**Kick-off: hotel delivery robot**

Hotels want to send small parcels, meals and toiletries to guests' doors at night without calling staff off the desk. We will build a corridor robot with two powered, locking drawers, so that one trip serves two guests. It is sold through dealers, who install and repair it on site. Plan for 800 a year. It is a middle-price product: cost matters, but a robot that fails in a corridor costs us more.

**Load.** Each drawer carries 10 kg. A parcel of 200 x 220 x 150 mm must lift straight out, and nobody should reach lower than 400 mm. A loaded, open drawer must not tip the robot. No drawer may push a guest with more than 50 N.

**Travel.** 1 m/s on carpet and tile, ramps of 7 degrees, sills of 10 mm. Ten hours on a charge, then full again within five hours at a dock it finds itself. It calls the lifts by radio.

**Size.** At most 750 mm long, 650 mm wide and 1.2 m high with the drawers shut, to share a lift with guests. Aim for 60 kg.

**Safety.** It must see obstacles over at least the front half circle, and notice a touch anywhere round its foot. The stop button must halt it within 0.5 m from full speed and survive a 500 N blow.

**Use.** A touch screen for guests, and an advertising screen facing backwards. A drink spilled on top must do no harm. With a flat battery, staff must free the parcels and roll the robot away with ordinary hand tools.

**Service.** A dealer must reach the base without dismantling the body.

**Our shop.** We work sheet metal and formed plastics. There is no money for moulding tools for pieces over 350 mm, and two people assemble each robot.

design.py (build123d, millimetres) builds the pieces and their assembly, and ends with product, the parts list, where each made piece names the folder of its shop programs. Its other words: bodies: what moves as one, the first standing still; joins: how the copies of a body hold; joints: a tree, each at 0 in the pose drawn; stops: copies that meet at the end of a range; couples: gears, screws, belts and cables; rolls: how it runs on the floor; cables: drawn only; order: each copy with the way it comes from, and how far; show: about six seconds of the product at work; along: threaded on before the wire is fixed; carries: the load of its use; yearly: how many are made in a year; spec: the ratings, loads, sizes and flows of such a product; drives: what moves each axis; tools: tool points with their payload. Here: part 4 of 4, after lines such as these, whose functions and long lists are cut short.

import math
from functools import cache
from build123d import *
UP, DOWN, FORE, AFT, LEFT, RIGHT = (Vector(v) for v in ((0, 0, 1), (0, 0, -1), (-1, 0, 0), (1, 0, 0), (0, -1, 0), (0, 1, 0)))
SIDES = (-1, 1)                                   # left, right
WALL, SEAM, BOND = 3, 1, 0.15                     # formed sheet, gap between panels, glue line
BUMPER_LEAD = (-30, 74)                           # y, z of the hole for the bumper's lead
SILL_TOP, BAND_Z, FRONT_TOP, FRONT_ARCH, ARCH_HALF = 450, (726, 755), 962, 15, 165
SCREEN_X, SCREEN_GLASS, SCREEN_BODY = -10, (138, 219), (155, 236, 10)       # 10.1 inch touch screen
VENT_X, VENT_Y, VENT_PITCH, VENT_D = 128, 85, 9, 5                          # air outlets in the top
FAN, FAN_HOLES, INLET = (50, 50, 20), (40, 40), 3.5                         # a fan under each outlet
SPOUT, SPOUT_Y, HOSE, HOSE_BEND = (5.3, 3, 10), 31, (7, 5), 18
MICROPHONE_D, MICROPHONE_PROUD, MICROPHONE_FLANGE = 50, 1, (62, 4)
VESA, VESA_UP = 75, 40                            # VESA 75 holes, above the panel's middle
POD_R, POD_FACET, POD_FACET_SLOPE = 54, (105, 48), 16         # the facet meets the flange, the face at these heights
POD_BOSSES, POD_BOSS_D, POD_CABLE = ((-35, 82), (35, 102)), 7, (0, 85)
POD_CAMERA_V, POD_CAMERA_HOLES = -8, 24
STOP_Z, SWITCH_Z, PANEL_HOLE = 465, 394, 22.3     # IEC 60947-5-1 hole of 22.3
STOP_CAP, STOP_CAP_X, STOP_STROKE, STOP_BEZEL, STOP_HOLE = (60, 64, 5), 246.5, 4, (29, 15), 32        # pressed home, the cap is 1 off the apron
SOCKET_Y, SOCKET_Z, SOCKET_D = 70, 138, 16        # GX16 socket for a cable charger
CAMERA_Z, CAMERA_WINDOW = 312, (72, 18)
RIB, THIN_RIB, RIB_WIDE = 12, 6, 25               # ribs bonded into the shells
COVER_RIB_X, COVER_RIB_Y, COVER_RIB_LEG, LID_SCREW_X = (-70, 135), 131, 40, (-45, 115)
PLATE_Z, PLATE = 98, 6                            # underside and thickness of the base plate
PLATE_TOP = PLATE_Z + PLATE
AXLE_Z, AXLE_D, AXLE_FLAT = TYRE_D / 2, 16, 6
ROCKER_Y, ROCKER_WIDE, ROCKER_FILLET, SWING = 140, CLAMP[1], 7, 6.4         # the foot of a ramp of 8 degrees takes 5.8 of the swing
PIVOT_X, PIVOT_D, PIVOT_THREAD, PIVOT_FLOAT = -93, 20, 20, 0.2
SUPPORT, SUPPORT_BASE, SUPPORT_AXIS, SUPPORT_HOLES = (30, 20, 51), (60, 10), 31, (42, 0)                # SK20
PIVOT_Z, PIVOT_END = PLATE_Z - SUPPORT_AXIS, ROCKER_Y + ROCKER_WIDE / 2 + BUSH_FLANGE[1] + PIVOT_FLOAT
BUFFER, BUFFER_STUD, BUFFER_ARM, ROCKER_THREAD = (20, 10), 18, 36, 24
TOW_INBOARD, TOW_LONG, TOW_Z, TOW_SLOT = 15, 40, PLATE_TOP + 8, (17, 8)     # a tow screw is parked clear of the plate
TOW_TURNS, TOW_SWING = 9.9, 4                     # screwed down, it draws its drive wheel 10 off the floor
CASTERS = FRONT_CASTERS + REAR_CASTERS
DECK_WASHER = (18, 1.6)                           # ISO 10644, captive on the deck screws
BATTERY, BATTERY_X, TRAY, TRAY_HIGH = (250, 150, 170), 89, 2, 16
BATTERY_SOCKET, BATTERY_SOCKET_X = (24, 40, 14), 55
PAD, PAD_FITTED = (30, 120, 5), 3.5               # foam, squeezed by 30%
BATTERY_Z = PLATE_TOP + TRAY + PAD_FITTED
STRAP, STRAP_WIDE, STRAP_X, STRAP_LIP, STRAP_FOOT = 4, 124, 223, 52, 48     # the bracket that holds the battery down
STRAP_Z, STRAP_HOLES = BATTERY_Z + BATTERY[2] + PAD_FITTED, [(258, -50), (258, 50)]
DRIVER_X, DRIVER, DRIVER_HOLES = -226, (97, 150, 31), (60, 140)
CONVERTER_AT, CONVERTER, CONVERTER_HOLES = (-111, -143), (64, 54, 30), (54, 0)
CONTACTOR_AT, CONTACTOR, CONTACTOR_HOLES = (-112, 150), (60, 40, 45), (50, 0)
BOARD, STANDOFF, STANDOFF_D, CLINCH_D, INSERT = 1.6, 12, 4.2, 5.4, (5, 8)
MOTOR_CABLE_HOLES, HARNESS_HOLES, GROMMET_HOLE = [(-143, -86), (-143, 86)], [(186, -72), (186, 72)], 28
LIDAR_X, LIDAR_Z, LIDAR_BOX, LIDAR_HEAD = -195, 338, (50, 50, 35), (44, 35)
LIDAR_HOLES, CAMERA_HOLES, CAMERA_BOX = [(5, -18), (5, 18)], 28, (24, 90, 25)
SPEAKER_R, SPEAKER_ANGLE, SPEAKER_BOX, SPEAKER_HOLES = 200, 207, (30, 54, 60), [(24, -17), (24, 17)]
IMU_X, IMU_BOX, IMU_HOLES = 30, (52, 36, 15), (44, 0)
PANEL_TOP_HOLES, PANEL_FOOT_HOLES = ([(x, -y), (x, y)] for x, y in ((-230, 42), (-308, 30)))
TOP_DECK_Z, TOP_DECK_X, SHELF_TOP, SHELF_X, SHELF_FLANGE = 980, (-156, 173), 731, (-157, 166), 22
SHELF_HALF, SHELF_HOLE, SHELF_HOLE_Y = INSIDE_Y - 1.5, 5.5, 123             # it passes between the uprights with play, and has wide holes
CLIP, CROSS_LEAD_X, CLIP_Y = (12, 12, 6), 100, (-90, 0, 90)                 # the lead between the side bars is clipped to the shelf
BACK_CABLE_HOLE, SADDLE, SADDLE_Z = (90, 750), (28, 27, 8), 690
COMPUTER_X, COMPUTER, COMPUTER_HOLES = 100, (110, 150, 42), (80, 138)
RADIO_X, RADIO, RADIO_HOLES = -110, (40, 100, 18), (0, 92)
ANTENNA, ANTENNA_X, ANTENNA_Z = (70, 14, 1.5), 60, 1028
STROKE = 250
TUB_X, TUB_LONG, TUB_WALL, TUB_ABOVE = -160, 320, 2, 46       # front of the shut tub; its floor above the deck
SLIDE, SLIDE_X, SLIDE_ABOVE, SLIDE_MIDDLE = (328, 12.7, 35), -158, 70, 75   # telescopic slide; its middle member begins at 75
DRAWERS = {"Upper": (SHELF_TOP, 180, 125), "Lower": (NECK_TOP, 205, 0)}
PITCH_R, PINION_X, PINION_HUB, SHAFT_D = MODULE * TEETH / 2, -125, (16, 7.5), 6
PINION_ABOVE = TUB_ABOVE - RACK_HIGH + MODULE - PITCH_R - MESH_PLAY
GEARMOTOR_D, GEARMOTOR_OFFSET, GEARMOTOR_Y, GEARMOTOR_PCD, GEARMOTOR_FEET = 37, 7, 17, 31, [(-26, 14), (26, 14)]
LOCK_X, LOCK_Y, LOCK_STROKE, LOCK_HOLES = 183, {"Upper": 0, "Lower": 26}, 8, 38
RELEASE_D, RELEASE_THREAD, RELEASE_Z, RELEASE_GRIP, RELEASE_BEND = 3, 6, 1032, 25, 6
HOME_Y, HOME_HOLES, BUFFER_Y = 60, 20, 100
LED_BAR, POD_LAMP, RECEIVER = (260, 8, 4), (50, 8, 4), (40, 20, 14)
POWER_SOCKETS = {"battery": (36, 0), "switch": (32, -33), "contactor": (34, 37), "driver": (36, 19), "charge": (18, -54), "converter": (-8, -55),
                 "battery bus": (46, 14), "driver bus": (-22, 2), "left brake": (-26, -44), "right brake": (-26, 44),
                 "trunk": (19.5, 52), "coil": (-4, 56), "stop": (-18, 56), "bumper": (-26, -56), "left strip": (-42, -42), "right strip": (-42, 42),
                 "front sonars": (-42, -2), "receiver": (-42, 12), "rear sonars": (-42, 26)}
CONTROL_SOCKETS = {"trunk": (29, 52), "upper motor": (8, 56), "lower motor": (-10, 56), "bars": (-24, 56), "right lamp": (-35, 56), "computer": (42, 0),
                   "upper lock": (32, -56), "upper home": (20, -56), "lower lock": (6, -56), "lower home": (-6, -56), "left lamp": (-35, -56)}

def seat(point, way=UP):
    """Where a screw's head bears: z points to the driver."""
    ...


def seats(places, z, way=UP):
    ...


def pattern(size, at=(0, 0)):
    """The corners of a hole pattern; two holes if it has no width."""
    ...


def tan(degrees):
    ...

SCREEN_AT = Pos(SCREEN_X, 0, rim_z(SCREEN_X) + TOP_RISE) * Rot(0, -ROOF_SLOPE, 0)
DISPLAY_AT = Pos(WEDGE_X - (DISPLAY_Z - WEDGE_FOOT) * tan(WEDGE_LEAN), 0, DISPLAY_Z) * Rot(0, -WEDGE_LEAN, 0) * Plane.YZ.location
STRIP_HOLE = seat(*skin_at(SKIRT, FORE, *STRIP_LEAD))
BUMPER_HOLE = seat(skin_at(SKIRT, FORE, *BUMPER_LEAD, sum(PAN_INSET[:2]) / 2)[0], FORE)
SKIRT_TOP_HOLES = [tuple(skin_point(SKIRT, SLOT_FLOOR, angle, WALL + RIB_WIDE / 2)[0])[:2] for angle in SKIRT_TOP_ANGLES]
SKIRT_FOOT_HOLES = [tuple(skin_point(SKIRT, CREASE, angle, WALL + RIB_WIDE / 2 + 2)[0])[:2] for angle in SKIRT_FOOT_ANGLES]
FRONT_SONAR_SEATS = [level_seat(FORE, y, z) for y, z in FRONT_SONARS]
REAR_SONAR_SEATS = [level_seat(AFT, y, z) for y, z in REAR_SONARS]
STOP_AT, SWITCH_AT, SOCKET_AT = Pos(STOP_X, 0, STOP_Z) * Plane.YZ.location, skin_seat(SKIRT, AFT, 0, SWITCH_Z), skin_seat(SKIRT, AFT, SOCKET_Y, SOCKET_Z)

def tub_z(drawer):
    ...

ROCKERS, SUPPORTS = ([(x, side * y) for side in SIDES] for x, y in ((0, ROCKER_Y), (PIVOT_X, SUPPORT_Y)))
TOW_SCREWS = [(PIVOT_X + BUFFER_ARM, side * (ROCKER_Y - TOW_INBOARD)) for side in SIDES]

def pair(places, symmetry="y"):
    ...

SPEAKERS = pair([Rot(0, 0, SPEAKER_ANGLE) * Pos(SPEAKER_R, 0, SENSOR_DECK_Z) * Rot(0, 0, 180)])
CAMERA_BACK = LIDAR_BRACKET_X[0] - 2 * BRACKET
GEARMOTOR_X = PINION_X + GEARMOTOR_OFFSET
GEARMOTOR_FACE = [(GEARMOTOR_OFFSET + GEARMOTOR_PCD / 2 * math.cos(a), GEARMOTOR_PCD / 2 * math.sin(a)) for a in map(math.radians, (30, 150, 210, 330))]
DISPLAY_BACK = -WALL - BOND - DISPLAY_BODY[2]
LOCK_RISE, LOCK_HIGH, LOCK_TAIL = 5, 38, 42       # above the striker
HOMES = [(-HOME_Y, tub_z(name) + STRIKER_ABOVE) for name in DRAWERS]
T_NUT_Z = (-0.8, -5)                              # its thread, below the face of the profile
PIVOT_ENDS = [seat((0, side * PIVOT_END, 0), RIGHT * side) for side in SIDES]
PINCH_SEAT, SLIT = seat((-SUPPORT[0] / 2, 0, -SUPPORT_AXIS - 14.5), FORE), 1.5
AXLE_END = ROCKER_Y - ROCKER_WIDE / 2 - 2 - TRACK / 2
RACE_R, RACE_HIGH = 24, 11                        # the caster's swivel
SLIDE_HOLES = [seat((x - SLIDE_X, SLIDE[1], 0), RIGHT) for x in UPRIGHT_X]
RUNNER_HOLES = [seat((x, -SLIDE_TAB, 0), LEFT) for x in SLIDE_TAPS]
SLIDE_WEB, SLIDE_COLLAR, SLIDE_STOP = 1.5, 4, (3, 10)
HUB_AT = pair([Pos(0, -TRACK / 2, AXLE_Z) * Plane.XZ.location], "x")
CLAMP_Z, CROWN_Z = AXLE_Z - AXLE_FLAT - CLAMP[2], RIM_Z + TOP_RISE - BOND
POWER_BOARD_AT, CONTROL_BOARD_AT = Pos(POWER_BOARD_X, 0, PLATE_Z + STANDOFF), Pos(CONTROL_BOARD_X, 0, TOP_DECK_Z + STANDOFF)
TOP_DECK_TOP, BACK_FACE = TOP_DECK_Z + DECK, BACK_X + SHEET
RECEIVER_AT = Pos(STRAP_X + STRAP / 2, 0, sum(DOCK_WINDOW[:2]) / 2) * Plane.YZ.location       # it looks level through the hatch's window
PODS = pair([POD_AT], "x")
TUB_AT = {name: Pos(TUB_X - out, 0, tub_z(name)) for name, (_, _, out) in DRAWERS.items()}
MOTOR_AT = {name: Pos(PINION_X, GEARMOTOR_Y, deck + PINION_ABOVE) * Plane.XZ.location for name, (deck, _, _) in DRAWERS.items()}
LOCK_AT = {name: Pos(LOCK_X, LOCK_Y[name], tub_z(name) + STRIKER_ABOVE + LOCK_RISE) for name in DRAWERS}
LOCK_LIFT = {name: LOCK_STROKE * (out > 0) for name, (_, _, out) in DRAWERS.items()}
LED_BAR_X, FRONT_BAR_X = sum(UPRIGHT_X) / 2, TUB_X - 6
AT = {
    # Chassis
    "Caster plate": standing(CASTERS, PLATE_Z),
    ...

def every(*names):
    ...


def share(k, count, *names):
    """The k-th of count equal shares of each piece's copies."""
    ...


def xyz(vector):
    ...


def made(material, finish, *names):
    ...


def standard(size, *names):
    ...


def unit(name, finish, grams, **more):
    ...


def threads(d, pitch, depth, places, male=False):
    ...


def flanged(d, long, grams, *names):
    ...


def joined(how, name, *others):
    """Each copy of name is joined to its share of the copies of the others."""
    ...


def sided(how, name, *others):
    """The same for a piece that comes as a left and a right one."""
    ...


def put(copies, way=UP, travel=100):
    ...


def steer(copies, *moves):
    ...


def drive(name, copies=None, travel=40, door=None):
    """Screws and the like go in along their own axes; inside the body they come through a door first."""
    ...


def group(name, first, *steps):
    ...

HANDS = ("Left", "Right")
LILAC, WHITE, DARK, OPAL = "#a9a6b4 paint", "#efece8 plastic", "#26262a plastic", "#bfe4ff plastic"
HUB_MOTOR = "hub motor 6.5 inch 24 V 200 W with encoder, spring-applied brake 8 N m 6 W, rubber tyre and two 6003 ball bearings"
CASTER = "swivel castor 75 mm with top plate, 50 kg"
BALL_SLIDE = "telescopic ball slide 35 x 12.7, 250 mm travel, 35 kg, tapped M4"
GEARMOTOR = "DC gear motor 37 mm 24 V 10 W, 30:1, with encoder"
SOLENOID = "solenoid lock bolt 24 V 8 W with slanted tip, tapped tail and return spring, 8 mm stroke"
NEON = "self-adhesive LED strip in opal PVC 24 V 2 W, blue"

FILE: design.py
STOP_BUTTON = "emergency stop button 22 mm, latching, pull to release, 4 mm stroke, 24 V 5 A"
BARREL = threads(22, 1.5, 14, [Pos()], male=True)

PIECES = {
    **made("ABS", WHITE, "Left skirt", "Right skirt", "Hatch", "Rear collar", "Slot collar", "Rear wedge", "Left pod", "Right pod"),
    **made("ABS", LILAC, "Left lower shell", "Right lower shell", "Left upper shell", "Right upper shell", "Upper front", "Lower front", "Brow", "Sill", "Apron"),
    **made("ABS", DARK, "Front panel", "Under-pan", "Top cover", "Drip tray"),
    **made("PC", OPAL, "Left light band", "Right light band", "Front light band"),
    **made("PC", DARK, "Dock window", "Pod camera window"),
    **made("acrylic", OPAL, "Pod light window"),
    **made("ABS", WHITE, "Skirt top rib", "Skirt foot rib", "Panel top rib", "Panel foot rib", "Collar rib", "Hatch rib", "Foot rib", "Waist rib", "Band rib",
           "Shoulder rib", "Apron rib", "Brow rib", "Front band rib", "Cover rib", "Upper front rib", "Lower front rib"),
    **made("mild steel S235", "zinc steel", "Base plate", "Axle clamp", "Striker", "Stop bracket"),
    **made("steel DC01", "zinc steel", "Battery tray", "Lidar bracket", "Motor bracket", "Display bracket", "Shelf bracket", "Wedge stay"),
    **made("aluminium 5052-H32", "aluminium", "Cargo deck", "Shelf", "Top deck", "Back plate", "Battery bracket"),
    **made("aluminium 5052-H32", "white paint", "Sensor deck", "Slot wall", "Upper tub", "Upper tub face", "Upper tub back", "Lower tub", "Lower tub face", "Lower tub back"),
    **made("aluminium 6063-T6", "aluminium", "Upright"),
    **made("aluminium 6061-T6", "aluminium", "Rocker", "Pillar", "Pan post", "Deck spacer"),
    **made("stainless steel 304", "stainless steel", "Upper release rod", "Lower release rod"),
    **made("rubber EPDM", "white rubber", "Slot mat"),
    **made("acetal (POM)", "white plastic", "Rack"),
    **made("brass C360", "brass", "Pinion"),
    **made("brass C260", "nickel", "Charge contact"),
    **made("FR4", "green plastic", "Power board", "Control board"),
    **standard("ISO7380 M3x6", "Power board screw", "Control board screw", "Lidar screw", "Camera screw", "Inertial unit screw", "Gearmotor screw, thread lock",
               "Lock screw, thread lock", "Home sensor screw", "Stay screw, thread lock", "Wedge screw"),
    **standard("ISO7380 M3x8", "Radio screw", "Pod camera screw"),
    **standard("ISO7380 M4x6", "Tray screw", "Lidar bracket screw", "Speaker screw", "Slot wall screw", "Striker screw, thread lock"),
    **standard("ISO7380 M4x8", "Power unit screw, thread lock", "VESA screw, thread lock", "Computer screw", "Motor bracket screw, thread lock",
               "Display bracket screw, thread lock"),
    **standard("ISO7380 M4x10", "Apron screw", "Brow screw", "Stop bracket screw, thread lock"),
    **standard("ISO7380 M4x12", "Band screw"),
    **standard("ISO7380 M4x30", "Back plate screw"),
    **standard("ISO7380 M5x16", "Upright foot screw, thread lock", "Upright head screw, thread lock"),
    **standard("ISO7380 M6x10", "Caster screw, thread lock"),
    **standard("ISO7380 M6x12", "Battery bracket screw"),
    **standard("ISO7380 M6x16", "Front caster screw, thread lock", "Support screw, thread lock", "Pillar screw, thread lock", "Pan post screw"),
    **standard("ISO7380 M6x20", "Clamp screw, thread lock"),
    **standard("ISO7380 M8x20", "Pivot screw, thread lock"),
    **flanged(4, 8, 1.5, "Contact screw", "Tub screw, thread lock", "Shelf screw"),
    **flanged(4, 20, 2.4, "Foot rib screw"),
    **flanged(4, 25, 2.8, "Collar screw", "Slide screw, thread lock", "Shelf bracket screw, thread lock"),
    **flanged(4, 30, 3.2, "Sill screw", "Lug screw"),
    **flanged(6, 16, 5, "Pan screw"),
    **standard("ISO10642 M4x12", "Lid screw"),
    **standard("INSERT M4x8", "Lid insert"),
    **standard("CLINCH M4", "Shelf nut", "Back plate nut"),
    **standard("ISO4762 M5x25", "Pinch screw, thread lock"),
    "Deck screw, thread lock": unit("socket cap screw M6 x 70 with captive large washer, ISO 10644", "zinc steel", 21, threads=threads(6, 1, 70 - DECK_WASHER[1], [Pos()], male=True)),
    **standard("ISO4026 M3x5", "Pinion set screw, thread lock"),
    **standard("TAPPING 2.9x9.5", "Pod screw"),
    **standard("TAPPING 3.5x9.5", "Front screw", "Rack screw"),
    **standard("TAPPING 3.5x13", "Top rib screw", "Hatch screw", "Cover screw"),
    **standard("TAPPING 3.5x38", "Fan screw"),
    **standard("TAPPING 4.2x32", "Shell screw"),
    **standard("STANDOFF M3x12", "Power standoff", "Control standoff"),
    **standard("ISO2338 4x16", "Rib pin"),
    **standard("FOOT 20x10", "Drawer buffer"),
    "Hub motor stator": unit(HUB_MOTOR, "steel", 1850),
    "Hub motor rotor": unit(HUB_MOTOR, "black paint", 1400),
    "Hub bearing": unit(HUB_MOTOR, "steel", 39),
    "Tyre": unit(HUB_MOTOR, "black rubber", 450, material="rubber"),
    "Caster plate": unit(CASTER, "zinc steel", 130),
    "Caster fork": unit(CASTER, "zinc steel", 150),
    "Caster wheel": unit(CASTER, "dark grey plastic", 110),
    "Slide rail": unit(BALL_SLIDE, "zinc steel", 170, threads=threads(4, 0.7, SLIDE_COLLAR, SLIDE_HOLES)),
    "Slide runner": unit(BALL_SLIDE, "zinc steel", 200, threads=threads(4, 0.7, 7, RUNNER_HOLES)),
    "Gearmotor": unit(GEARMOTOR, "steel", 195, threads=threads(3, 0.5, 6, seats(GEARMOTOR_FACE, 0))),
    "Gearmotor shaft": unit(GEARMOTOR, "steel", 10),
    "Lock solenoid": unit(SOLENOID, "zinc steel", 90),
    "Lock bolt": unit(SOLENOID, "steel", 12, threads=threads(RELEASE_D, 0.5, RELEASE_THREAD + 2, [Pos(0, 0, LOCK_TAIL)])),
    "Battery": unit("LiFePO4 battery 25.6 V 42 Ah with protection board, 40 A fuse and thermistor", "black plastic", 8900),
    "Wheel driver": unit("dual hub motor servo driver 24 V 2 x 15 A, CAN", "black paint", 450),
    "Converter": unit("DC-DC converter 24 V to 12 V 10 A", "aluminium", 160),
    "Contactor": unit("DC contactor 50 A, coil 24 V 3 W", "black plastic", 150),
    "Computer": unit("embedded computer 12 V 25 W with fan", "black paint", 750),
    "Radio": unit("radio module 12 V 3 W: 4G, Wi-Fi and LoRa link to the lifts", "black paint", 110),
    "Antenna": unit("self-adhesive wideband antenna with coaxial lead", "black plastic", 4),
    "Touch screen": unit("touch screen 10.1 inch 12 V 5 W", "#101014 plastic", 480),
    "Rear display": unit("open-frame display 21.5 inch 12 V 18 W, VESA 75", "#101014 plastic", 2300,
                         threads=threads(4, 0.7, 8, seats(pattern((VESA, VESA), (0, VESA_UP)), DISPLAY_BACK, DOWN))),
    "Lidar": unit("2D lidar scanner 12 V 3 W", "black plastic", 130, threads=threads(3, 0.5, 6, seats(LIDAR_HOLES, 0, DOWN))),
    "Depth camera": unit("depth camera, USB 5 V 2 W", "black plastic", 75,
                         threads=threads(3, 0.5, 6, [seat((0, side * CAMERA_HOLES / 2, 0), AFT) for side in SIDES])),
    "Pod camera": unit("depth camera module, USB 5 V 1 W", "black plastic", 30, threads=threads(3, 0.5, 7, seats(pattern((POD_CAMERA_HOLES, 0)), 0, DOWN))),
    "Front sonar": unit("ultrasonic sensor 16 mm 5 V, RS-485", "black plastic", 10),
    "Rear sonar": unit("ultrasonic sensor 16 mm 5 V, RS-485", "black plastic", 10),
    "Dock receiver": unit("infrared docking receiver 5 V, RS-485", "black plastic", 12),
    "Inertial unit": unit("inertial measurement unit, USB 5 V", "black plastic", 30),
    "Home sensor": unit("inductive proximity switch 8 mm 24 V, NPN, 4 mm range on all metals", "black plastic", 15),
    "Speaker": unit("speaker in a closed box, 4 ohm 5 W", "black plastic", 80),
    "Microphone array": unit("microphone array with sealed cap, IP65, USB 5 V", "black plastic", 25),
    "Fan": unit("axial fan 50 x 50 x 20, 12 V 1.5 W, IP55, 7 l/s free, 60 Pa", "black plastic", 35),
    **{f"{hand} drain hose": unit("silicone hose 7 x 5", "white rubber", 13, material="silicone", tube=HOSE[0]) for hand in HANDS},
    "LED bar": unit("LED bar 24 V 2 W, blue", "white plastic", 18),
    "Pod lamp": unit("LED bar 24 V 0.5 W, white", "white plastic", 4),
    "Left light strip": unit(NEON, "#2f9bff plastic", 20, material="PVC"),
    "Right light strip": unit(NEON, "#2f9bff plastic", 20, material="PVC"),
    "Bumper": unit("safety edge in rubber with a switch strip, 24 V, normally closed", "black rubber", 420, material="rubber"),
    "Stop button": unit(STOP_BUTTON, "#c0281e plastic", 55, threads=BARREL),
    "Stop cap": unit(STOP_BUTTON, "#c0281e plastic", 20),
    "Main switch": unit("main switch 22 mm with guard, on-off, 32 V 30 A", WHITE, 80, threads=BARREL),
    "Panel nut": unit("panel nut M22 x 1.5", "black plastic", 2, threads=threads(22, 1.5, 5, [Pos(0, 0, 5)])),
    "Charge socket": unit("panel socket GX16, two poles, 7 A, with cap", "nickel", 14, threads=threads(SOCKET_D, 1, 9, [Pos()], male=True)),
    "Socket nut": unit("panel nut M16 x 1", "nickel", 2, threads=threads(SOCKET_D, 1, 3, [Pos(0, 0, 3)])),
    "T-nut": unit("T-slot nut M4 for slot 6, with spring ball", "zinc steel", 2, threads=threads(4, 0.7, T_NUT_Z[0] - T_NUT_Z[1], [Pos(0, 0, T_NUT_Z[0])])),
    "Flange nut": unit("serrated flange nut DIN 6923 M4", "zinc steel", 1.2, threads=threads(4, 0.7, 4.5, [Pos(0, 0, 4.5)])),
    "Pivot shaft": unit(f"hardened and ground linear shaft 20 g6 x {2 * PIVOT_END:g}, tapped M8 at both ends", "chrome", 830, threads=threads(8, 1.25, PIVOT_THREAD, PIVOT_ENDS)),
    "Shaft support": unit("clamping shaft support SK20", "aluminium", 70, threads=threads(5, 0.8, (SUPPORT[0] - SLIT) / 2, [PINCH_SEAT * Pos(0, 0, -(SUPPORT[0] + SLIT) / 2)])),
    "Pivot bush": unit("flanged plain bush ISO 3547, steel with PTFE, 20 x 23 x 21.5", "steel", 19),
    "Pivot washer": unit("washer ISO 7094 M8", "zinc steel", 13),
    "Rocker buffer": unit("rubber buffer 20 x 10 with stud M6 x 18", "black rubber", 11, material="rubber", threads=threads(6, 1, BUFFER_STUD, [Pos()], male=True)),
    "Tow screw": unit("star knob screw DIN 6336, 40 mm, M6 x 40, with nylon locking patch", "#c0281e plastic", 26, threads=threads(6, 1, TOW_LONG, [Pos()], male=True)),
    **{name: unit("self-adhesive foam strip 30 x 5", "black rubber", 2, material="foam") for name in ("Battery pad", "Bracket pad")},
    **{name: unit("snap-in cable bushing 28 mm, nylon", "black plastic", 2, material="PA6")
       for name in ("Base grommet", "Sensor deck grommet", "Cargo deck grommet", "Back plate grommet")},
    "Cable saddle": unit("self-adhesive cable saddle 24 x 25, nylon", "white plastic", 2, material="PA6"),
    "Cable clip": unit("self-adhesive cable clip 3 mm, nylon", "white plastic", 1, material="PA6"),
    "Rib sleeve": unit("knurled press-in compression limiter M4 x 12", "zinc steel", 1.2),
    "Pan sleeve": unit("knurled press-in compression limiter M6 x 3", "zinc steel", 1),
    "Contact sleeve": unit("knurled press-in brass spacer M4 x 3, tinned", "brass", 0.4, material="brass C360"),
    **{name: unit("knurled press-in compression limiter M4 x 3", "zinc steel", 0.3) for name in ("Collar sleeve", "Sill sleeve")},
    "Collar spacer": unit("aluminium spacer M4 x 15", "aluminium", 2.5),
    "Sill spacer": unit("aluminium spacer M4 x 21", "aluminium", 3.5),
}

BODIES, JOINTS, STOPS, COUPLES, DRIVES, WHEELS = {"frame": ["Base plate-1"]}, [], [], [], [], []


def joint(name, kind, on, copies, at, axis, **more):
    BODIES[name] = copies
    JOINTS.append({"name": name, "type": kind, "on": on, "moves": name, "at": xyz(at), "axis": xyz(axis), **more})


for k, hand in enumerate(("left", "right")):
    rocker, wheel, tow = (f"{hand} {part}" for part in ("rocker", "wheel", "tow screw"))
    riders = share(k, 2, "Rocker", "Pivot bush", "Rocker buffer", "Hub motor stator", "Axle clamp", "Clamp screw, thread lock", "Front caster screw, thread lock")
    joint(rocker, "hinge", "frame", [*riders, f"Caster plate-{k + 1}"], (PIVOT_X, ROCKERS[k][1], PIVOT_Z), LEFT, range=[-SWING, SWING])      # a level floor holds it at 0
    joint(wheel, "hinge", rocker, share(k, 2, "Hub motor rotor", "Hub bearing", "Tyre"), HUB_AT[k].position, LEFT)
    joint(tow, "screw", rocker, share(k, 2, "Tow screw"), (*TOW_SCREWS[k], TOW_Z), DOWN, pitch=1, range=[0, 360 * TOW_TURNS], after={rocker: TOW_SWING})
    STOPS += [{"joint": rocker, "at": way * SWING, "between": [buffer, "Base plate-1"]} for way, buffer in zip(SIDES, share(k, 2, "Rocker buffer"))]
    DRIVES.append({"joint": wheel, "by": share(k, 2, "Hub motor stator", "Hub motor rotor"), "rated": 8, "peak": 16, "speed": 840, "brake": True})
    WHEELS.append([wheel, f"Tyre-{k + 1}"])
for k, (x, y) in enumerate(CASTERS):
    swivel, wheel = f"caster swivel {k + 1}", f"caster wheel {k + 1}"
    joint(swivel, "hinge", ("left rocker", "right rocker", "frame", "frame")[k], [f"Caster fork-{k + 1}"], (x, y, PLATE_Z - RACE_HIGH), UP)
    joint(wheel, "hinge", swivel, [f"Caster wheel-{k + 1}"], AT["Caster wheel"][k].position, LEFT)
    WHEELS.append([wheel, f"Caster wheel-{k + 1}"])
joint("stop button", "slide", "frame", ["Stop cap-1"], STOP_AT.position, FORE, range=[0, STOP_STROKE])
STOPS += [{"joint": "stop button", "at": at, "between": every("Stop cap", "Stop button")} for at in (0, STOP_STROKE)]
for k, (name, (_, _, out)) in enumerate(DRAWERS.items()):
    drawer, pinion, lock = (f"{name.lower()} {part}" for part in ("drawer", "pinion", "lock"))
    box = every(*[f"{name} {part}" for part in ("tub", "tub face", "tub back", "front", "front rib")])
    joint(lock, "slide", "frame", [f"Lock bolt-{k + 1}", f"{name} release rod-1"], LOCK_AT[name].position, UP, range=[-LOCK_LIFT[name], LOCK_STROKE - LOCK_LIFT[name]])
    joint(drawer, "slide", "frame", box + share(k, 2, "Slide runner", "Tub screw, thread lock", "Front screw", "Rack", "Rack screw", "Striker", "Striker screw, thread lock"),
          (0, 0, tub_z(name) + SLIDE_ABOVE), FORE, range=[-out, STROKE - out], **({} if out else {"after": {lock: LOCK_STROKE}}))
    joint(pinion, "hinge", "frame", share(k, 2, "Gearmotor shaft", "Pinion", "Pinion set screw, thread lock"), MOTOR_AT[name].position, LEFT)
    COUPLES.append({"follows": pinion, "drive": drawer, "ratio": math.degrees(1 / PITCH_R), "between": share(k, 2, "Pinion", "Rack")})
    STOPS += [{"joint": drawer, "at": at, "between": share(2 * k, 4, "Slide runner", "Slide rail")} for at in (-out, STROKE - out)]
    STOPS += [{"joint": lock, "at": at - LOCK_LIFT[name], "between": share(k, 2, "Lock bolt", "Lock solenoid")} for at in (0, LOCK_STROKE)]
    # The bridge's limit of 0.43 A keeps a drawer's push to what a finger bears, and it backs off when its encoder lags. Only one drawer is let out at a time.
    # A solenoid only lifts its bolt, and its own spring drops it
    DRIVES += [{"joint": drawer, "by": share(k, 2, "Gearmotor", "Gearmotor shaft"), "rated": 40, "peak": 45, "speed": 105},
               {"joint": lock, "by": share(k, 2, "Lock solenoid", "Lock bolt"), "rated": 3, "peak": 5, "speed": 100}]

PINNED_RIBS = [rib for rib in every("Skirt top rib") for _ in SKIRT_TOP_HOLES] + ["Panel top rib-1"] * len(PANEL_TOP_HOLES)
SLEEVED_RIBS = [rib for rib in every("Skirt foot rib") for _ in SKIRT_FOOT_HOLES] + ["Panel foot rib-1"] * len(PANEL_FOOT_HOLES)
JOINS = [
    *joined("press", "Rocker", "Pivot bush"),
    *joined("clamp", "Pivot shaft", "Shaft support"),
    *[[pin, rib, "glue"] for pin, rib in zip(every("Rib pin"), PINNED_RIBS)],
    *joined("snap", "Base plate", "Base grommet"),
    *joined("snap", "Sensor deck", "Sensor deck grommet"),
    *joined("snap", "Cargo deck", "Cargo deck grommet"),
    *joined("snap", "Back plate", "Back plate grommet"),
    # Standoffs and nuts are clinched, sleeves pressed and inserts melted in; they hold by undercuts and knurls that are not drawn
    *joined("press", "Base plate", "Power standoff"),
    *joined("press", "Top deck", "Control standoff"),
    *joined("press", "Shelf", "Shelf nut"),
    *joined("press", "Back plate", "Back plate nut"),
    *joined("press", "Cover rib", "Lid insert"),
    *[[sleeve, rib, "press"] for sleeve, rib in zip(every("Rib sleeve"), SLEEVED_RIBS)],
    *joined("press", "Under-pan", "Pan sleeve"),
    *joined("press", "Slot collar", "Collar sleeve"),
    *joined("press", "Sill", "Sill sleeve"),
    *joined("press", "Hatch", "Contact sleeve"),
    *[[f"{hand} drain hose-1", tray, "press"] for hand, tray in zip(HANDS, every("Drip tray"))],       # stretched over the spout
    *joined("glue", "Front panel", "Front sonar"),
    *joined("glue", "Hatch", "Rear sonar"),
    *[join for name in DRAWERS for join in joined("weld", f"{name} tub", f"{name} tub face", f"{name} tub back")],
    *[join for name in DRAWERS for join in joined("glue", f"{name} front", f"{name} front rib")],
    *joined("glue", "Battery tray", "Battery pad"),
    *joined("glue", "Battery bracket", "Bracket pad", "Dock receiver"),
    *joined("glue", "Under-pan", "Bumper"),
    *joined("glue", "Sensor deck", "Slot mat"),
    *joined("glue", "Front panel", "Panel top rib", "Panel foot rib"),
    *joined("glue", "Rear collar", "Collar rib", "Hatch rib"),
    *joined("glue", "Hatch", "Dock window"),
    *joined("glue", "Back plate", "Drawer buffer", "Cable saddle"),
    *joined("glue", "Apron", "Apron rib"),
    *joined("glue", "Brow", "Brow rib"),
    *joined("glue", "Front light band", "Front band rib"),
    *joined("glue", "Rear wedge", "Rear display"),
    *joined("glue", "Top cover", "Touch screen", "Microphone array"),
    *joined("glue", "Shelf", "Cable clip"),
    *joined("glue", "Cover rib", "Antenna"),
    *[[f"{name} release rod-1", bolt, "glue"] for name, bolt in zip(DRAWERS, every("Lock bolt"))],
    *[[bar, host, "glue"] for bar, host in zip(every("LED bar"), ("Shelf-1", "Shelf-1", "Front band rib-1"))],
    *sided("glue", "skirt", "Skirt top rib", "Skirt foot rib"),
    *sided("glue", "lower shell", "Foot rib", "Waist rib"),
    *sided("glue", "light band", "Band rib"),
    *sided("glue", "upper shell", "Band rib", "Shoulder rib", "Pod lamp"),
    *sided("glue", "pod", "Pod light window", "Pod camera window"),
    *[[f"{hand} pod-1", f"{hand} upper shell-1", "glue"] for hand in HANDS],
    *[[f"{hand} light strip-1", f"{hand} skirt-1", "glue"] for hand in HANDS],
]


def rocker_module(k):
    """A support, a rocker and its washer go onto one end of the pivot shaft."""
    mine, outward = lambda *names: share(k, 2, *names), RIGHT * SIDES[k]
    return [put(mine("Shaft support"), outward), group(f"rocker {k}", mine("Rocker"), *drive("Pivot bush", mine("Pivot bush")), put(mine("Rocker buffer"))),
            put(f"@rocker {k}", outward), put(mine("Pivot washer"), outward), put(mine("Pivot screw, thread lock"), outward)]


def wheel_module(k):
    mine = lambda *names: share(k, 2, *names)
    return [put(mine("Hub motor stator", "Hub motor rotor", "Hub bearing", "Tyre"), DOWN, 200), put(mine("Axle clamp"), DOWN),
            *drive("Clamp screw, thread lock", mine("Clamp screw, thread lock"))]


def sleeved(rib):
    return group(f"sleeved {rib}", [rib], put([sleeve for sleeve, host in zip(every("Rib sleeve"), SLEEVED_RIBS) if host == rib]))


def pinned(rib):
    return group(f"pinned {rib}", [rib], put([pin for pin, host in zip(every("Rib pin"), PINNED_RIBS) if host == rib]))


def skirt_module(k):
    inward, rib, foot = LEFT * SIDES[k], f"Skirt top rib-{k + 1}", f"Skirt foot rib-{k + 1}"
    return [group(f"skirt {k}", f"{HANDS[k]} skirt", pinned(rib), put(f"@pinned {rib}", inward, 300), sleeved(foot), put(f"@sleeved {foot}", inward, 300),
                  put(f"{HANDS[k]} light strip", FORE)),
            steer(f"@skirt {k}", PIN_DROP, -inward * 300)]


def drawer_drive(k):
    mine = lambda *names: share(k, 2, *names)
    return [group(f"drive {k}", mine("Motor bracket"), put(mine("Gearmotor", "Gearmotor shaft"), RIGHT), *drive("Gearmotor screw, thread lock", mine("Gearmotor screw, thread lock")),
                  put(mine("Pinion"), LEFT), *drive("Pinion set screw, thread lock", mine("Pinion set screw, thread lock"))),
            put(f"@drive {k}"), *drive("Motor bracket screw, thread lock", mine("Motor bracket screw, thread lock"))]


def slides(k):
    return [*[steer(share(2 * k + j, 4, "Slide rail", "Slide runner"), LEFT * side * 20, FORE * 500) for j, side in enumerate(SIDES)],
            *drive("Slide screw, thread lock", share(k, 2, "Slide screw, thread lock"))]


def drawer_module(k, name):
    mine = lambda *names: share(k, 2, *names)
    return [group(f"drawer {k}", f"{name} tub", put(f"{name} tub face", FORE), put(f"{name} tub back", AFT), put(mine("Rack"), DOWN),
                  *drive("Rack screw", mine("Rack screw")), put(mine("Striker"), AFT), *drive("Striker screw, thread lock", mine("Striker screw, thread lock")),
                  group(f"front {k}", f"{name} front", put(f"{name} front rib", AFT)), put(f"@front {k}", FORE), *drive("Front screw", mine("Front screw"))),
            steer(f"@drawer {k}", MESH_LIFT, FORE * 600), *drive("Tub screw, thread lock", mine("Tub screw, thread lock"), 40, [UP * 500])]


def upper_shell(k):
    mine, inward, outward = lambda *names: share(k, 2, *names), LEFT * SIDES[k], Plane(PODS[k]).z_dir
    return [group(f"upper shell {k}", f"{HANDS[k]} upper shell", put(mine("Band rib", "Shoulder rib"), inward), put(mine("Pod lamp", "Pod camera"), outward),
                  *drive("Pod camera screw", mine("Pod camera screw")),
                  group(f"pod {k}", f"{HANDS[k]} pod", put(mine("Pod light window", "Pod camera window"), -outward)), put(f"@pod {k}", outward),
                  *drive("Pod screw", mine("Pod screw")), put(f"{HANDS[k]} light band", -inward)),
            put(f"@upper shell {k}", -inward, 200)]


def lower_shell(k):
    inward = LEFT * SIDES[k]
    return [group(f"lower shell {k}", f"{HANDS[k]} lower shell", put(share(k, 2, "Foot rib", "Waist rib"), inward)), put(f"@lower shell {k}", -inward, 200)]


MESH_LIFT = UP * 2.6                              # a rack passes over its pinion's teeth
PIN_DROP = DOWN * 4                               # a skirt's pins pass under the sensor deck
ORDER = [
    {"put": ["Base plate-1"]}, put("Power standoff", DOWN), put("Base grommet"),
    group("pivot", "Pivot shaft", *rocker_module(0), *rocker_module(1)),        # the supports are set to the rockers with a feeler
    put("@pivot", DOWN), *drive("Support screw, thread lock"), *drive("Pinch screw, thread lock"), *drive("Tow screw", travel=60),
    put(every("Caster plate", "Caster fork", "Caster wheel"), DOWN), *drive("Caster screw, thread lock"), *drive("Front caster screw, thread lock"),
    *wheel_module(0), *wheel_module(1),
    put(every("Wheel driver", "Converter", "Contactor", "Power board")), *drive("Power unit screw, thread lock"), *drive("Power board screw"),
    put("Battery tray"), *drive("Tray screw"), put("Battery pad"), put("Pan post", DOWN), *drive("Pan post screw"), put("Pillar"), *drive("Pillar screw, thread lock"),

    group("sensor deck", "Sensor deck",
          group("lidar", "Lidar bracket", put("Lidar"), *drive("Lidar screw"), put("Depth camera", FORE), *drive("Camera screw")),
          put("@lidar", DOWN), *drive("Lidar bracket screw"), put(every("Speaker", "Inertial unit"), DOWN), *drive("Speaker screw"), *drive("Inertial unit screw"),
          put(every("Slot wall", "Sensor deck grommet")), *drive("Slot wall screw"), put("Slot mat")),
    put("@sensor deck"),
    group("rear collar", "Rear collar", put(every("Collar rib", "Hatch rib"), FORE), put("Main switch", AFT), *drive("Panel nut", ["Panel nut-1"], 60)),
    put("@rear collar", AFT, 200), *drive("Top rib screw"), put("Deck spacer"),
    group("frame", "Cargo deck", put("Cargo deck grommet"), *drawer_drive(1), put("Upright"), *drive("Upright foot screw, thread lock"), *slides(1),
          put("T-nut", UP, 600), put(every("Shelf bracket", "Stop bracket"), UP, 600), *drive("Shelf bracket screw, thread lock"), *drive("Stop bracket screw, thread lock"),
          group("back", "Back plate", *drive("Back plate nut")), put("@back", AFT), *drive("Back plate screw"), *drive("Flange nut"), put(share(1, 2, "Drawer buffer"), FORE),
          put("Collar spacer", DOWN), group("slot collar", "Slot collar", *drive("Collar sleeve")), put("@slot collar", DOWN), *drive("Collar screw")),
    put("@frame"), *drive("Deck screw, thread lock", travel=80), put("Sill spacer"), group("sill", "Sill", *drive("Sill sleeve")), put("@sill", FORE), *drive("Sill screw"),
    *lower_shell(0), *lower_shell(1), *drive("Shell screw", share(0, 2, "Shell screw"), 120), *drive("Lug screw", share(0, 2, "Lug screw"), 120),
    group("apron", "Apron", put("Apron rib", FORE)), steer("@apron", UP * 3, AFT * 100), *drive("Apron screw"),
    put(every("Stop button", "Stop cap"), AFT), *drive("Panel nut", ["Panel nut-2"], 120, [UP * 600]), *drawer_module(1, "Lower"),
    group("shelf", "Shelf", *drive("Shelf nut"), *drawer_drive(0), *drive("LED bar", every("LED bar")[:2]), put("Cable clip")),
    put("@shelf", UP, 300), *drive("Shelf screw", travel=300),
    put(share(0, 2, "Drawer buffer"), FORE), *slides(0), *upper_shell(0), *upper_shell(1),
    *drive("Shell screw", share(1, 2, "Shell screw"), 120), *drive("Lug screw", share(1, 2, "Lug screw"), 120),
    group("front band", "Front light band", put("Front band rib", AFT), put(["LED bar-3"])), put("@front band", FORE, 150), *drive("Band screw"),
    *[put(share(k, 2, "Lock solenoid", "Lock bolt"), AFT) if LOCK_LIFT[name] else steer(share(k, 2, "Lock solenoid", "Lock bolt"), UP * 10, AFT * 100)
      for k, name in enumerate(DRAWERS)], *drive("Lock screw, thread lock"),
    put(every("Back plate grommet", "Cable saddle", "Home sensor", "Display bracket", "Wedge stay"), AFT), *drive("Home sensor screw"),
    *drive("Display bracket screw, thread lock"), *drive("Stay screw, thread lock"),
    put("Upper release rod"), put("Lower release rod", UP, 400),
    group("wedge", "Rear wedge", put("Rear display", FORE)), put("@wedge", AFT), *drive("VESA screw, thread lock"), *drive("Wedge screw"), *drawer_module(0, "Upper"),
    group("top deck", "Top deck", put("Control standoff", DOWN), put(every("Computer", "Control board", "Radio")), *drive("Computer screw"), *drive("Control board screw"),
          *drive("Radio screw"),
          *[step for k in (0, 1) for step in (group(f"cover rib {k}", share(k, 2, "Cover rib"), *drive("Lid insert", share(k, 2, "Lid insert"))), put(f"@cover rib {k}"))],
          *drive("Cover screw"), *drive("Antenna")),
    put("@top deck"), *drive("Upright head screw, thread lock"), group("brow", "Brow", put("Brow rib", AFT)), put("@brow"), *drive("Brow screw"),
    group("top", "Top cover", put(every("Microphone array", "Fan"), DOWN), put("Drip tray", DOWN), *drive("Fan screw"), put("Touch screen", -Plane(SCREEN_AT).z_dir)),
    put("@top"), {"put": every("Left drain hose", "Right drain hose"), "in_place": "threaded"}, *drive("Lid screw"),
    # The base is closed last, and opens for service the other way round
    group("front panel", "Front panel", pinned("Panel top rib-1"), put("@pinned Panel top rib-1", AFT),
          sleeved("Panel foot rib-1"), put("@sleeved Panel foot rib-1", AFT), *drive("Front sonar")),
    steer("@front panel", PIN_DROP, FORE * 200), *skirt_module(0), *skirt_module(1), *drive("Foot rib screw"),
    group("pan", "Under-pan", *drive("Pan sleeve"), put("Bumper", DOWN)), put("@pan", DOWN), *drive("Pan screw"),
    steer("Battery", UP * (TRAY_HIGH - PAD_FITTED), AFT * 400),                 # through the hatch, as it is changed in service
    group("battery bracket", "Battery bracket", put("Bracket pad", DOWN), put("Dock receiver", AFT)), steer("@battery bracket", UP * 5, AFT * 250), *drive("Battery bracket screw"),
    group("hatch", "Hatch", put("Dock window", FORE), *drive("Rear sonar"), *drive("Contact sleeve"), *drive("Charge contact"), *drive("Contact screw"),
          *drive("Charge socket"), *drive("Socket nut")),
    put("@hatch", AFT, 200), *drive("Hatch screw"),
]


# ---------------------------------------------------------------- Harness
def cable(d, *points, rides="frame", finish="black rubber"):
    """Runs straight from point to point; its corners are rounded to 3.5 diameters. Its start and its first bend may ride on a moving body."""
    points = [Vector(point) for point in points]
    runs = [(b - a).normalized() for a, b in zip(points, points[1:])]
    stations = [(points[0], runs[0])]
    for corner, a, b in zip(points[1:], runs, runs[1:]):
        reach = 3.5 * d * tan(a.get_angle(b) / 2)
        stations += [(corner - a * reach, a), (corner + b * reach, b)]
    stations.append((points[-1], runs[-1]))
    bodies = [rides if k < 3 else "frame" for k in range(len(stations))]
    return {"d": d, "finish": finish, "through": [[body, xyz(point), xyz(way)] for body, (point, way) in zip(bodies, stations)]}


def spot(at, x=0, y=0, z=0):
    return (at * Pos(x, y, z)).position


def drop(point, z):
    """From height z straight down to the point."""
    point = Vector(point)
    return [(point.X, point.Y, z), point]


def rise(point, z):
    return drop(point, z)[::-1]


def power(socket):
    return spot(POWER_BOARD_AT, *POWER_SOCKETS[socket], BOARD)


def control(socket):
    return spot(CONTROL_BOARD_AT, *CONTROL_SOCKETS[socket], BOARD)


def riser(side, dx, dy, low, high):
    """Up through the bushings of both decks, beside their middle."""
    x, y = HARNESS_HOLES[SIDES.index(side)]
    return [(x + dx, y + dy, low), (x + dx, y + dy, high)]


def to_computer(side, dx, dy, low, high, port):
    """Up behind the back plate and into the computer's rear face."""
    up = riser(side, dx, dy, low, TOP_DECK_TOP + high)
    return [*up, (up[1][0], port, up[1][2]), (COMPUTER_X + COMPUTER[0] / 2, port, up[1][2])]


def to_control(x, y, z, socket, high=TOP_DECK_TOP + 21):
    """Up behind the back plate, along the top deck and down to a socket."""
    return [(x, y, z), (x, y, high), (control(socket).X, y, high), *drop(control(socket), high)]


def sonar_lead(at, dx, long=16):
    return [spot(at, dx, 0, -20), spot(at, dx, 0, -20 - long)]


def rear_sonar_lead(k, dx, high):
    """Forward beside the battery, and up past its top."""
    start, corner = sonar_lead(REAR_SONAR_SEATS[k], dx, 39 - dx)
    return [start, *rise(corner, high)]


def driver_plug(k):
    return DRIVER_X + DRIVER[0] / 2 - 9, 32 * (k - 1.5), PLATE_TOP + DRIVER[2] + 8


def contactor_stud(k):
    return CONTACTOR_AT[0] + 20 * (k - 0.5), CONTACTOR_AT[1], PLATE_TOP + CONTACTOR[2] + 8


def wheel_leads(k):
    """Motor cable and brake lead leave the hollow axle side by side, and cross right over the pivot shaft, where the rocker's swing hardly moves them."""
    (x, y), side, hand = MOTOR_CABLE_HOLES[k], SIDES[k], HANDS[k].lower()
    end, motor, brake, socket = spot(HUB_AT[k], z=AXLE_END), y - side * 3, y - side * 8.5, power(f"{hand} brake")
    return [cable(7, end + FORE, (-1, motor, AXLE_Z), *rise((x - 3, motor, AXLE_Z + 2), 175), *drop(driver_plug(3 * k), 175), rides=f"{hand} rocker"),
            cable(2, end + AFT * 3.5, (3.5, brake, AXLE_Z), *rise((x, brake, AXLE_Z + 2), 145), *drop(socket, 145), rides=f"{hand} rocker")]


def socket_lead(dx, *way, finish="black rubber"):
    """From a pole of the charge socket to a screw of the contact of that pole."""
    return cable(2, spot(SOCKET_AT, 0, dx, -14), spot(SOCKET_AT, 0, dx, -24), *way, finish=finish)


def pod_leads(k):
    side, pod, bore = SIDES[k], PODS[k], POD_CABLE[1]
    across = lambda x: x * -side
    lamp = control(f"{HANDS[k].lower()} lamp")
    return [cable(3, *[spot(pod, across(3), y, z) for y, z in ((POD_CAMERA_V + 10, 8), (bore, 8), (bore, -24))], (80, side * 160, 994), (80, side * 64, 994)),
            cable(3, *[spot(pod, across(-3), y, z) for y, z in ((POD_FACET[1] + 18, 2), (bore, 12), (bore, -24))], (-20, side * 160, 1005), (-20, side * 118, 1005),
                  (lamp.X, side * 100, 1005), *drop(lamp, 1005))]


def drawer_leads(k, name):
    deck, which, lock = DRAWERS[name][0], name.lower(), LOCK_AT[name].position.Z + LOCK_HIGH - 6
    axis, way = deck + PINION_ABOVE, BACK_CABLE_HOLE[0] + 3 + 12 * k
    return [cable(4, (GEARMOTOR_X, GEARMOTOR_Y + 70, axis), (GEARMOTOR_X, 108, axis), *to_control(188, way, axis, f"{which} motor", TOP_DECK_TOP + 27)),
            cable(3, (BACK_FACE + 4.5, -13, lock), *to_control(BACK_FACE + 4.5, -92 - 12 * k, lock, f"{which} lock")),
            cable(3, (BACK_FACE + 4.5, -HOME_Y - 7, HOMES[k][1]), *to_control(BACK_FACE + 4.5, -98 - 12 * k, HOMES[k][1], f"{which} home"))]


BATTERY_PLUG, OVER_BATTERY, BEHIND_BATTERY = (BATTERY_X + BATTERY_SOCKET_X, 0, BATTERY_Z + BATTERY[2] + BATTERY_SOCKET[2]), STRAP_Z + 11, STRAP_X + 8
CONVERTER_TOP, BAR_TOP, OVER_SHELF = PLATE_TOP + CONVERTER[2], sum(BAND_Z) / 2 + LED_BAR[1] / 2, SHELF_TOP + SHELF_FLANGE + 10
BAR_Y = SHELF_HALF + LED_BAR[2] / 2
CROSS_LEAD = [(BAR_Y, BAR_TOP), (BAR_Y, OVER_SHELF), (BAR_Y - 22, OVER_SHELF), (BAR_Y - 22, SHELF_TOP + CLIP[2] / 2)]        # y, z; it passes 27 under the rack
LOWER_LUG, UPPER_LUG = (spot(AT["Contact screw"][k], z=1.65) for k in (1, 2))
FRONT_CHAIN = [FRONT_SONAR_SEATS[k] for k in (1, 0, 2, 3)]
STRIP_HOLES = pair([STRIP_HOLE])
RADIO_END, ANTENNA_Y = RADIO[1] / 2 - 8, COVER_RIB_Y + RIB / 2 + ANTENNA[2]

# Supply rails
#   25.6 V battery, 25 A fuse, main switch: the switched rail. 12 A come in from the charge contacts, or 5 A from the socket beside them, through a fuse and a MOSFET
#       that works as an ideal diode, so both are dead without a charger.
#   25.6 V drive rail, 16 A at peak: the contactor feeds the wheel driver, which runs both hub motors and reads their encoders through one cable each.
#       To start, the controller switches on the precharge (10 ohm, 4 W) for half a second, closes the contactor once the driver reports 22 V, and ends the precharge.
#       The contactor stays closed while the robot stands. A diode leads braking current back to the battery while it is open.
#   25.6 V stop rail, 0.7 A through the stop button: the contactor's coil, the precharge, both brakes (0.25 A each, by leads of their own) and the relay of the drawers' bridges.
#       A diode leads the current of a drawer that is moved by hand back past the open relay, to the service rail and its suppressor.
#       Coil and brakes have a low-side switch each: the brakes let go only once the driver holds the wheels, and set again before it lets go.
#       The button, a fault, a flat battery or the main switch cuts the wheels and sets the brakes, and they stay so until a reset on the touch screen.
#       Nothing feeds the brakes past the button. To push the robot, staff free them from the touch screen; without power, the two tow screws behind the hatch
#       lift the drive wheels, and it rolls on its casters.
#   25.6 V service rail, 6.3 A fuse: the converter, and by the trunk the control board with two bridges (gear motors, limited to 0.43 A each, with their encoders),
#       two low-side switches (locks, 0.33 A each), one for all LED bars, lamps and strips (0.5 A; a resetting fuse of 0.5 A on each board guards their leads),
#       and three inputs (both home sensors, bumper). When the bumper opens, the controller brakes under power and then backs off at a crawl.
#   12 V, 10 A from the converter: the computer, which feeds the lidar, the radio, both displays and both fans (0.13 A each, run by its temperature),
#       drives the speakers, and gives 5 V by USB to cameras, microphones and the inertial unit.
#   5 V, 1 A from the control board's regulator: a 3.3 V regulator for the controller, the encoders and the bus drivers, and by the trunk the sonars and the
#       docking receiver on one RS-485 bus.
#   CAN links the computer, the control board, the wheel driver and the battery.
# On each board, a plug fits only the sockets of its own job.
# Black cables have several cores, but for the charging return. Their plugs and the slack that lets covers come off are not drawn
CABLES = [
    cable(8, *rise(BATTERY_PLUG, 324), *drop(power("battery"), 324)),
    cable(3, *rise(Vector(BATTERY_PLUG) + RIGHT * 10, 312), *drop(power("battery bus"), 312)),
    cable(7, spot(SWITCH_AT, z=-42 + BOND), (130, 0, SWITCH_Z), (130, HARNESS_HOLES[0][1] + 6.5, SWITCH_Z), *riser(-1, -1, 6.5, 320, SWITCH_Z)[::-1], *drop(power("switch"), 320)),
    *[cable(5, *rise(power("contactor") + AFT * 3 * side, 195), *drop(contactor_stud(k), 195), finish="red rubber") for k, side in enumerate(SIDES)],
    cable(8, *rise(power("driver"), 180), (-130, driver_plug(1)[1], 180), *drop(driver_plug(1), 180)),
    cable(3, *rise(power("driver bus"), 160), *drop(driver_plug(2), 160)),
    cable(3, *rise(power("coil"), 140), (power("coil").X, CONTACTOR_AT[1] - CONTACTOR[1] / 2, 140)),
    cable(3, spot(STOP_AT, 10, 0, -36), *riser(1, -4, -6, 330, STOP_Z)[::-1], *drop(power("stop"), 330)),
    cable(3, spot(BUMPER_HOLE), (MOTOR_CABLE_HOLES[0][0] - 4, *BUMPER_LEAD), *rise(Vector(*MOTOR_CABLE_HOLES[0], BUMPER_LEAD[1]) - (4, 7), 125),
          *drop(power("bumper") + (-12, -22, 40), 150)[1:], *drop(power("bumper"), 150)),
    *wheel_leads(0), *wheel_leads(1),
    cable(4, UPPER_LUG, *rise((BEHIND_BATTERY, UPPER_LUG.Y, UPPER_LUG.Z - 20), OVER_BATTERY), *drop(power("charge") + AFT * 2.5, OVER_BATTERY), finish="red rubber"),
    cable(4, LOWER_LUG, *rise((287, LOWER_LUG.Y, LOWER_LUG.Z), 122), *rise((BEHIND_BATTERY, LOWER_LUG.Y, 150), OVER_BATTERY), (110, LOWER_LUG.Y, OVER_BATTERY),
          *drop(power("charge") + FORE * 2.5, OVER_BATTERY + 6)),
    socket_lead(3, *[spot(AT["Contact screw"][3], z=z) for z in (21, 1.65)], finish="red rubber"),
    socket_lead(-3, *drop((292, LOWER_LUG.Y + 8, LOWER_LUG.Z), 116), LOWER_LUG + RIGHT * 3),
    cable(5, *rise(power("converter"), 160), *drop((CONVERTER_AT[0] - 12, CONVERTER_AT[1] - 8, CONVERTER_TOP), 160)),
    cable(5, *rise((CONVERTER_AT[0] + 12, CONVERTER_AT[1], CONVERTER_TOP), 300), *to_computer(-1, -2, -3, 300, 10, -34)),
    cable(7, *rise(power("trunk"), 300), *riser(1, 0, 6.5, 300, 1020), (60, HARNESS_HOLES[1][1] + 6.5, 1020), *drop(control("trunk"), 1020)),
    *[cable(3, spot(at, z=BOND), spot(at, z=-30), *drop(power(f"{hand.lower()} strip"), 190)) for at, hand in zip(STRIP_HOLES, HANDS)],
    cable(3, *sonar_lead(FRONT_CHAIN[0], 3), *sonar_lead(FRONT_CHAIN[1], -3)[::-1]),
    cable(3, *sonar_lead(FRONT_CHAIN[1], 3, 60), *sonar_lead(FRONT_CHAIN[2], 3)[::-1]),
    cable(3, *sonar_lead(FRONT_CHAIN[2], -3), *sonar_lead(FRONT_CHAIN[3], 3)[::-1]),
    cable(3, *sonar_lead(FRONT_CHAIN[3], -3, 60), *drop(power("front sonars"), 200)),
    cable(3, *rear_sonar_lead(0, 3, 307), *rear_sonar_lead(1, 3, 307)[::-1]),
    cable(3, *rear_sonar_lead(1, -3, OVER_BATTERY - 1), (60, 48, OVER_BATTERY - 1), *drop(power("rear sonars"), OVER_BATTERY - 1)),
    cable(3, spot(RECEIVER_AT, RECEIVER[0] / 2, 0, 11), *rise(spot(RECEIVER_AT, 36, 0, 11), OVER_BATTERY - 3), *drop(power("receiver"), OVER_BATTERY - 3)),
    cable(4, (LIDAR_X + LIDAR_BOX[0] / 2, 0, 350), (-140, 0, 350), (-110, -30, 340), (200, -30, 340), *to_computer(-1, 4, -1, 340, 18, -24)),
    cable(4, (LIDAR_X + CAMERA_BACK, -33, CAMERA_Z), (-150, -33, CAMERA_Z), (-100, -95, CAMERA_Z), *to_computer(-1, 0, -8.5, CAMERA_Z, 26, -46)),
    cable(3, (IMU_X + IMU_BOX[0] / 2 - 8, 0, 356), (80, 0, 356), (170, 40, 345), *to_computer(1, 4, -5, 345, 12, 40)),
    *[cable(3, *rise(spot(at, z=-SPEAKER_BOX[2]), 288), *to_computer(side, 8, 2 - 2 * side, 288, 33, side * 16)) for at, side in zip(SPEAKERS, SIDES)],
    cable(3, (COMPUTER_X - COMPUTER[0] / 2, 0, 1008), *drop(control("computer"), 1008)),
    cable(5, spot(DISPLAY_AT, 10, 225, DISPLAY_BACK), (COMPUTER_X + COMPUTER[0] / 2, 10, 1005)),
    cable(4, spot(SCREEN_AT, 60, -90, -SCREEN_BODY[2] - BOND), (57, -90, 1015), (57, -64, 1015)),
    cable(3, (VENT_X + 15, 0, CROWN_Z - MICROPHONE_FLANGE[1]), (VENT_X + 15, 0, TOP_DECK_TOP + COMPUTER[2])),
    *[cable(2, (VENT_X, side * (VENT_Y - FAN[1] / 2), 1050), *drop((VENT_X, side * 40, TOP_DECK_TOP + COMPUTER[2]), 1050)) for side in SIDES],
    cable(4, *[(x, y, TOP_DECK_TOP + 7) for x, y in ((RADIO_X + 12, -RADIO_END), (RADIO_X + 12, -80), (26, -80), (26, -48), (COMPUTER_X - COMPUTER[0] / 2, -48))]),
    *[cable(2, (RADIO_X, side * RADIO_END, 997), (RADIO_X, side * ANTENNA_Y, 997), (0, side * ANTENNA_Y, ANTENNA_Z), (ANTENNA_X - ANTENNA[0] / 2, side * ANTENNA_Y, ANTENNA_Z))
      for side in SIDES],
    *[lead for k, name in enumerate(DRAWERS) for lead in drawer_leads(k, name)], *pod_leads(0), *pod_leads(1),
    cable(3, *rise((FRONT_BAR_X, -120, SHELF_TOP + THIN_RIB + LED_BAR[2]), OVER_SHELF - 6), (-110, -120, OVER_SHELF), *drop((-110, -BAR_Y, BAR_TOP), OVER_SHELF)),
    cable(3, *[(CROSS_LEAD_X, side * y, z) for side in SIDES for y, z in CROSS_LEAD[::-side]]),
    cable(3, *rise((120, BAR_Y, BAR_TOP), OVER_SHELF), (120, 110, OVER_SHELF), (150, 86, OVER_SHELF - 7), *to_control(181, 86, OVER_SHELF - 7, "bars", TOP_DECK_TOP + 21)),
]

product = {
    "name": "Hotel delivery robot",
    "yearly": 800,
    "pieces": PIECES,
    "bodies": BODIES,
    "joins": JOINS,
    "joints": JOINTS,
    "stops": STOPS,
    "couples": COUPLES,
    "drives": DRIVES,
    "rolls": {"along": xyz(FORE), "wheels": WHEELS},
    "tools": [{"on": f"{name} tub-1", "at": xyz((at * Pos(TUB_LONG / 2, 0, TUB_WALL)).position), "payload_kg": 10} for name, at in TUB_AT.items()],
    "carries": [{"on": [f"{name} tub-1"], "newtons": 100} for name in DRAWERS],
    "order": ORDER,
    "show": [{"move": {"upper drawer": -125}, "seconds": 1},
             {"move": {"upper lock": -LOCK_STROKE}, "seconds": 0.2},
             {"move": {"roll": 600}, "seconds": 1.5},
             {"light": True, "move": {"lower lock": LOCK_STROKE}, "seconds": 0.2},
             {"move": {"lower drawer": STROKE}, "seconds": 1.2},
             {"move": {"lower drawer": 0}, "seconds": 1.2},
             {"move": {"lower lock": 0, "upper lock": 0}, "seconds": 0.2},
             {"move": {"upper drawer": 125}, "seconds": 1.2}],
    # The watts are the mean over a shift: 84 standing, and 52 more for motors and brakes in the 30% of it that it drives. Ten hours take 93% of the battery.
    "spec": {"grams": 60000, "volts": 25.6, "watts": 100, "run_hours": 10},
    "cables": CABLES,
}
